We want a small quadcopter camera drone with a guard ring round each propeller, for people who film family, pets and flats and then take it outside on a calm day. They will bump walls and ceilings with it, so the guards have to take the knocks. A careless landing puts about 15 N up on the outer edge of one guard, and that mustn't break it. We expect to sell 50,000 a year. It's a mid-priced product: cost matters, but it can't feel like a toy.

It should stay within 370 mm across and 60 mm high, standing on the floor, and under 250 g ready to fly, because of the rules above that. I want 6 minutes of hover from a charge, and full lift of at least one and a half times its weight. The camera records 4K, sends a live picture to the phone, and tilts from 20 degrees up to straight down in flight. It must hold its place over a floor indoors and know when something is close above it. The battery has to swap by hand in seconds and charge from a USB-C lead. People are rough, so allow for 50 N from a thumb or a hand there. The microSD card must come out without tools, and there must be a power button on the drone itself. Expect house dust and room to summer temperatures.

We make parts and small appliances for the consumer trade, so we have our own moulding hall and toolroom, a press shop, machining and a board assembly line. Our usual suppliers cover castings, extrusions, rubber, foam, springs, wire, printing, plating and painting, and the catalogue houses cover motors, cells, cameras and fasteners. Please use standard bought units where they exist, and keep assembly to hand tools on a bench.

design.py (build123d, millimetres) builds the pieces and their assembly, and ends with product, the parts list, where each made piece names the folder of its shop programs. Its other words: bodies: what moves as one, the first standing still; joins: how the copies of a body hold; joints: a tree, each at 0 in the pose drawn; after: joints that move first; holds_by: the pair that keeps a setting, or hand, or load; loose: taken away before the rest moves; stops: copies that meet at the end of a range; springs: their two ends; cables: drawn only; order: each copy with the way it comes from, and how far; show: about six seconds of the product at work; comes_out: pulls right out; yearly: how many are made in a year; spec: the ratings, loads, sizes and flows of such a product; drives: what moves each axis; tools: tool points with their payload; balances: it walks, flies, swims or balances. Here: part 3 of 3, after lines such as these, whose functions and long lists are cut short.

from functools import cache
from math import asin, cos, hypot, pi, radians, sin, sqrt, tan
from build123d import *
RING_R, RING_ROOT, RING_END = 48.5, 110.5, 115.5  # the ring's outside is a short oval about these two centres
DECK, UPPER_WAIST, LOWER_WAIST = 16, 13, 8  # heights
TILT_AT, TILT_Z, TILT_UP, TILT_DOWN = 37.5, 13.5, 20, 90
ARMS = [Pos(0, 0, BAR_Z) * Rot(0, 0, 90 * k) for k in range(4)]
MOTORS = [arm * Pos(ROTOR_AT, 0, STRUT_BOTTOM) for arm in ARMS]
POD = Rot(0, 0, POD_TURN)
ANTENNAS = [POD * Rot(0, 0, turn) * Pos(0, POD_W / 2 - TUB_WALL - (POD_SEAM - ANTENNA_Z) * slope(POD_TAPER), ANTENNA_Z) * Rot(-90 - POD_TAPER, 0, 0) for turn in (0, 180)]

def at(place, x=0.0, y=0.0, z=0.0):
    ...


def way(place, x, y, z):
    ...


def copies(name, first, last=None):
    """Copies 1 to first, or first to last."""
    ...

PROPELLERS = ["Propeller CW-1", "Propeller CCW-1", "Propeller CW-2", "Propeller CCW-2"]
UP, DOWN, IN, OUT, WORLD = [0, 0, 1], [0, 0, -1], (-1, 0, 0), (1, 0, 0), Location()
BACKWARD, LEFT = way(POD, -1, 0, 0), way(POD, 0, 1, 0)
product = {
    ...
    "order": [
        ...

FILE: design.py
        {"group": "pod cover", "steps": [
            {"put": ["Pod cover-1"]},
            *[{"put": [f"Antenna-{n}"], "from": way(place, 0, 0, -1), "travel": 10} for n, place in enumerate(ANTENNAS, 1)],
            {"put": ["Power key-1", "Fan-1", "Battery plug-1"], "from": UP, "travel": 30},  # the cover lies open at the pod's front, within reach of the plug's pigtail
            {"put": ["Heat spreader-1"], "from": UP, "travel": 30},
            {"put": ["@downward board"], "from": UP, "travel": 30},
            {"put": ["Video board-1"], "from": UP, "travel": 30},
            {"put": [*copies("Video board screw", 2), *copies("Downward board screw", 2), *copies("Plug screw", 2)], "from": UP, "travel": 30},
            {"put": ["@battery"], "from": BACKWARD, "travel": 80},  # in use it goes in last, its hook riding under the ledge on its ramp
            {"put": copies("Foot", 4), "from": DOWN, "travel": 5}]},
        {"put": ["@pod cover"], "from": DOWN, "travel": 35},
        {"put": copies("Pod screw", 4), "from": DOWN, "travel": 35},
        {"put": ["Memory card-1"], "from": way(POD, 0, -1, 0), "travel": 20},
        {"put": PROPELLERS, "from": DOWN, "travel": 15},
        {"put": copies("Propeller screw", 8), "from": DOWN, "travel": 10},
    ],
    "show": [
        {"move": {f"rotor {n}": 720 for n in range(1, 5)}, "seconds": 1.5, "steady": True},
        {"move": {"camera tilt": TILT_DOWN, **{f"rotor {n}": 2880 for n in range(1, 5)}}, "seconds": 2.5, "steady": True},
        {"move": {"camera tilt": -TILT_UP, **{f"rotor {n}": 4680 for n in range(1, 5)}}, "seconds": 2, "steady": True},
    ],
    "spec": {
        "grams": 245,
        "volts": 11.1, "watts": 60, "run_hours": 0.1,
        "loads": [
            *[{"on": f"Motor stator-{k + 1}", "newtons": 1.9, "way": UP, "at": at(MOTORS[k])} for k in range(4)],  # the 1.17 N of full thrust, the rest for gusts
            {"on": "Lower bar-1", "newtons": 15, "way": UP, "at": at(ARMS[0], RING_END + RING_R - 1, 0, DECK)},
            {"on": "Upper bar-1", "newtons": 15, "way": UP, "at": at(ARMS[1], RING_END + RING_R - 1, 0, DECK)},
            {"joint": "latch", "newtons": 50},  # a thumb, against the stop
            {"joint": "battery", "newtons": 50},  # a hand, against the stop or the hook
        ],
    },
}
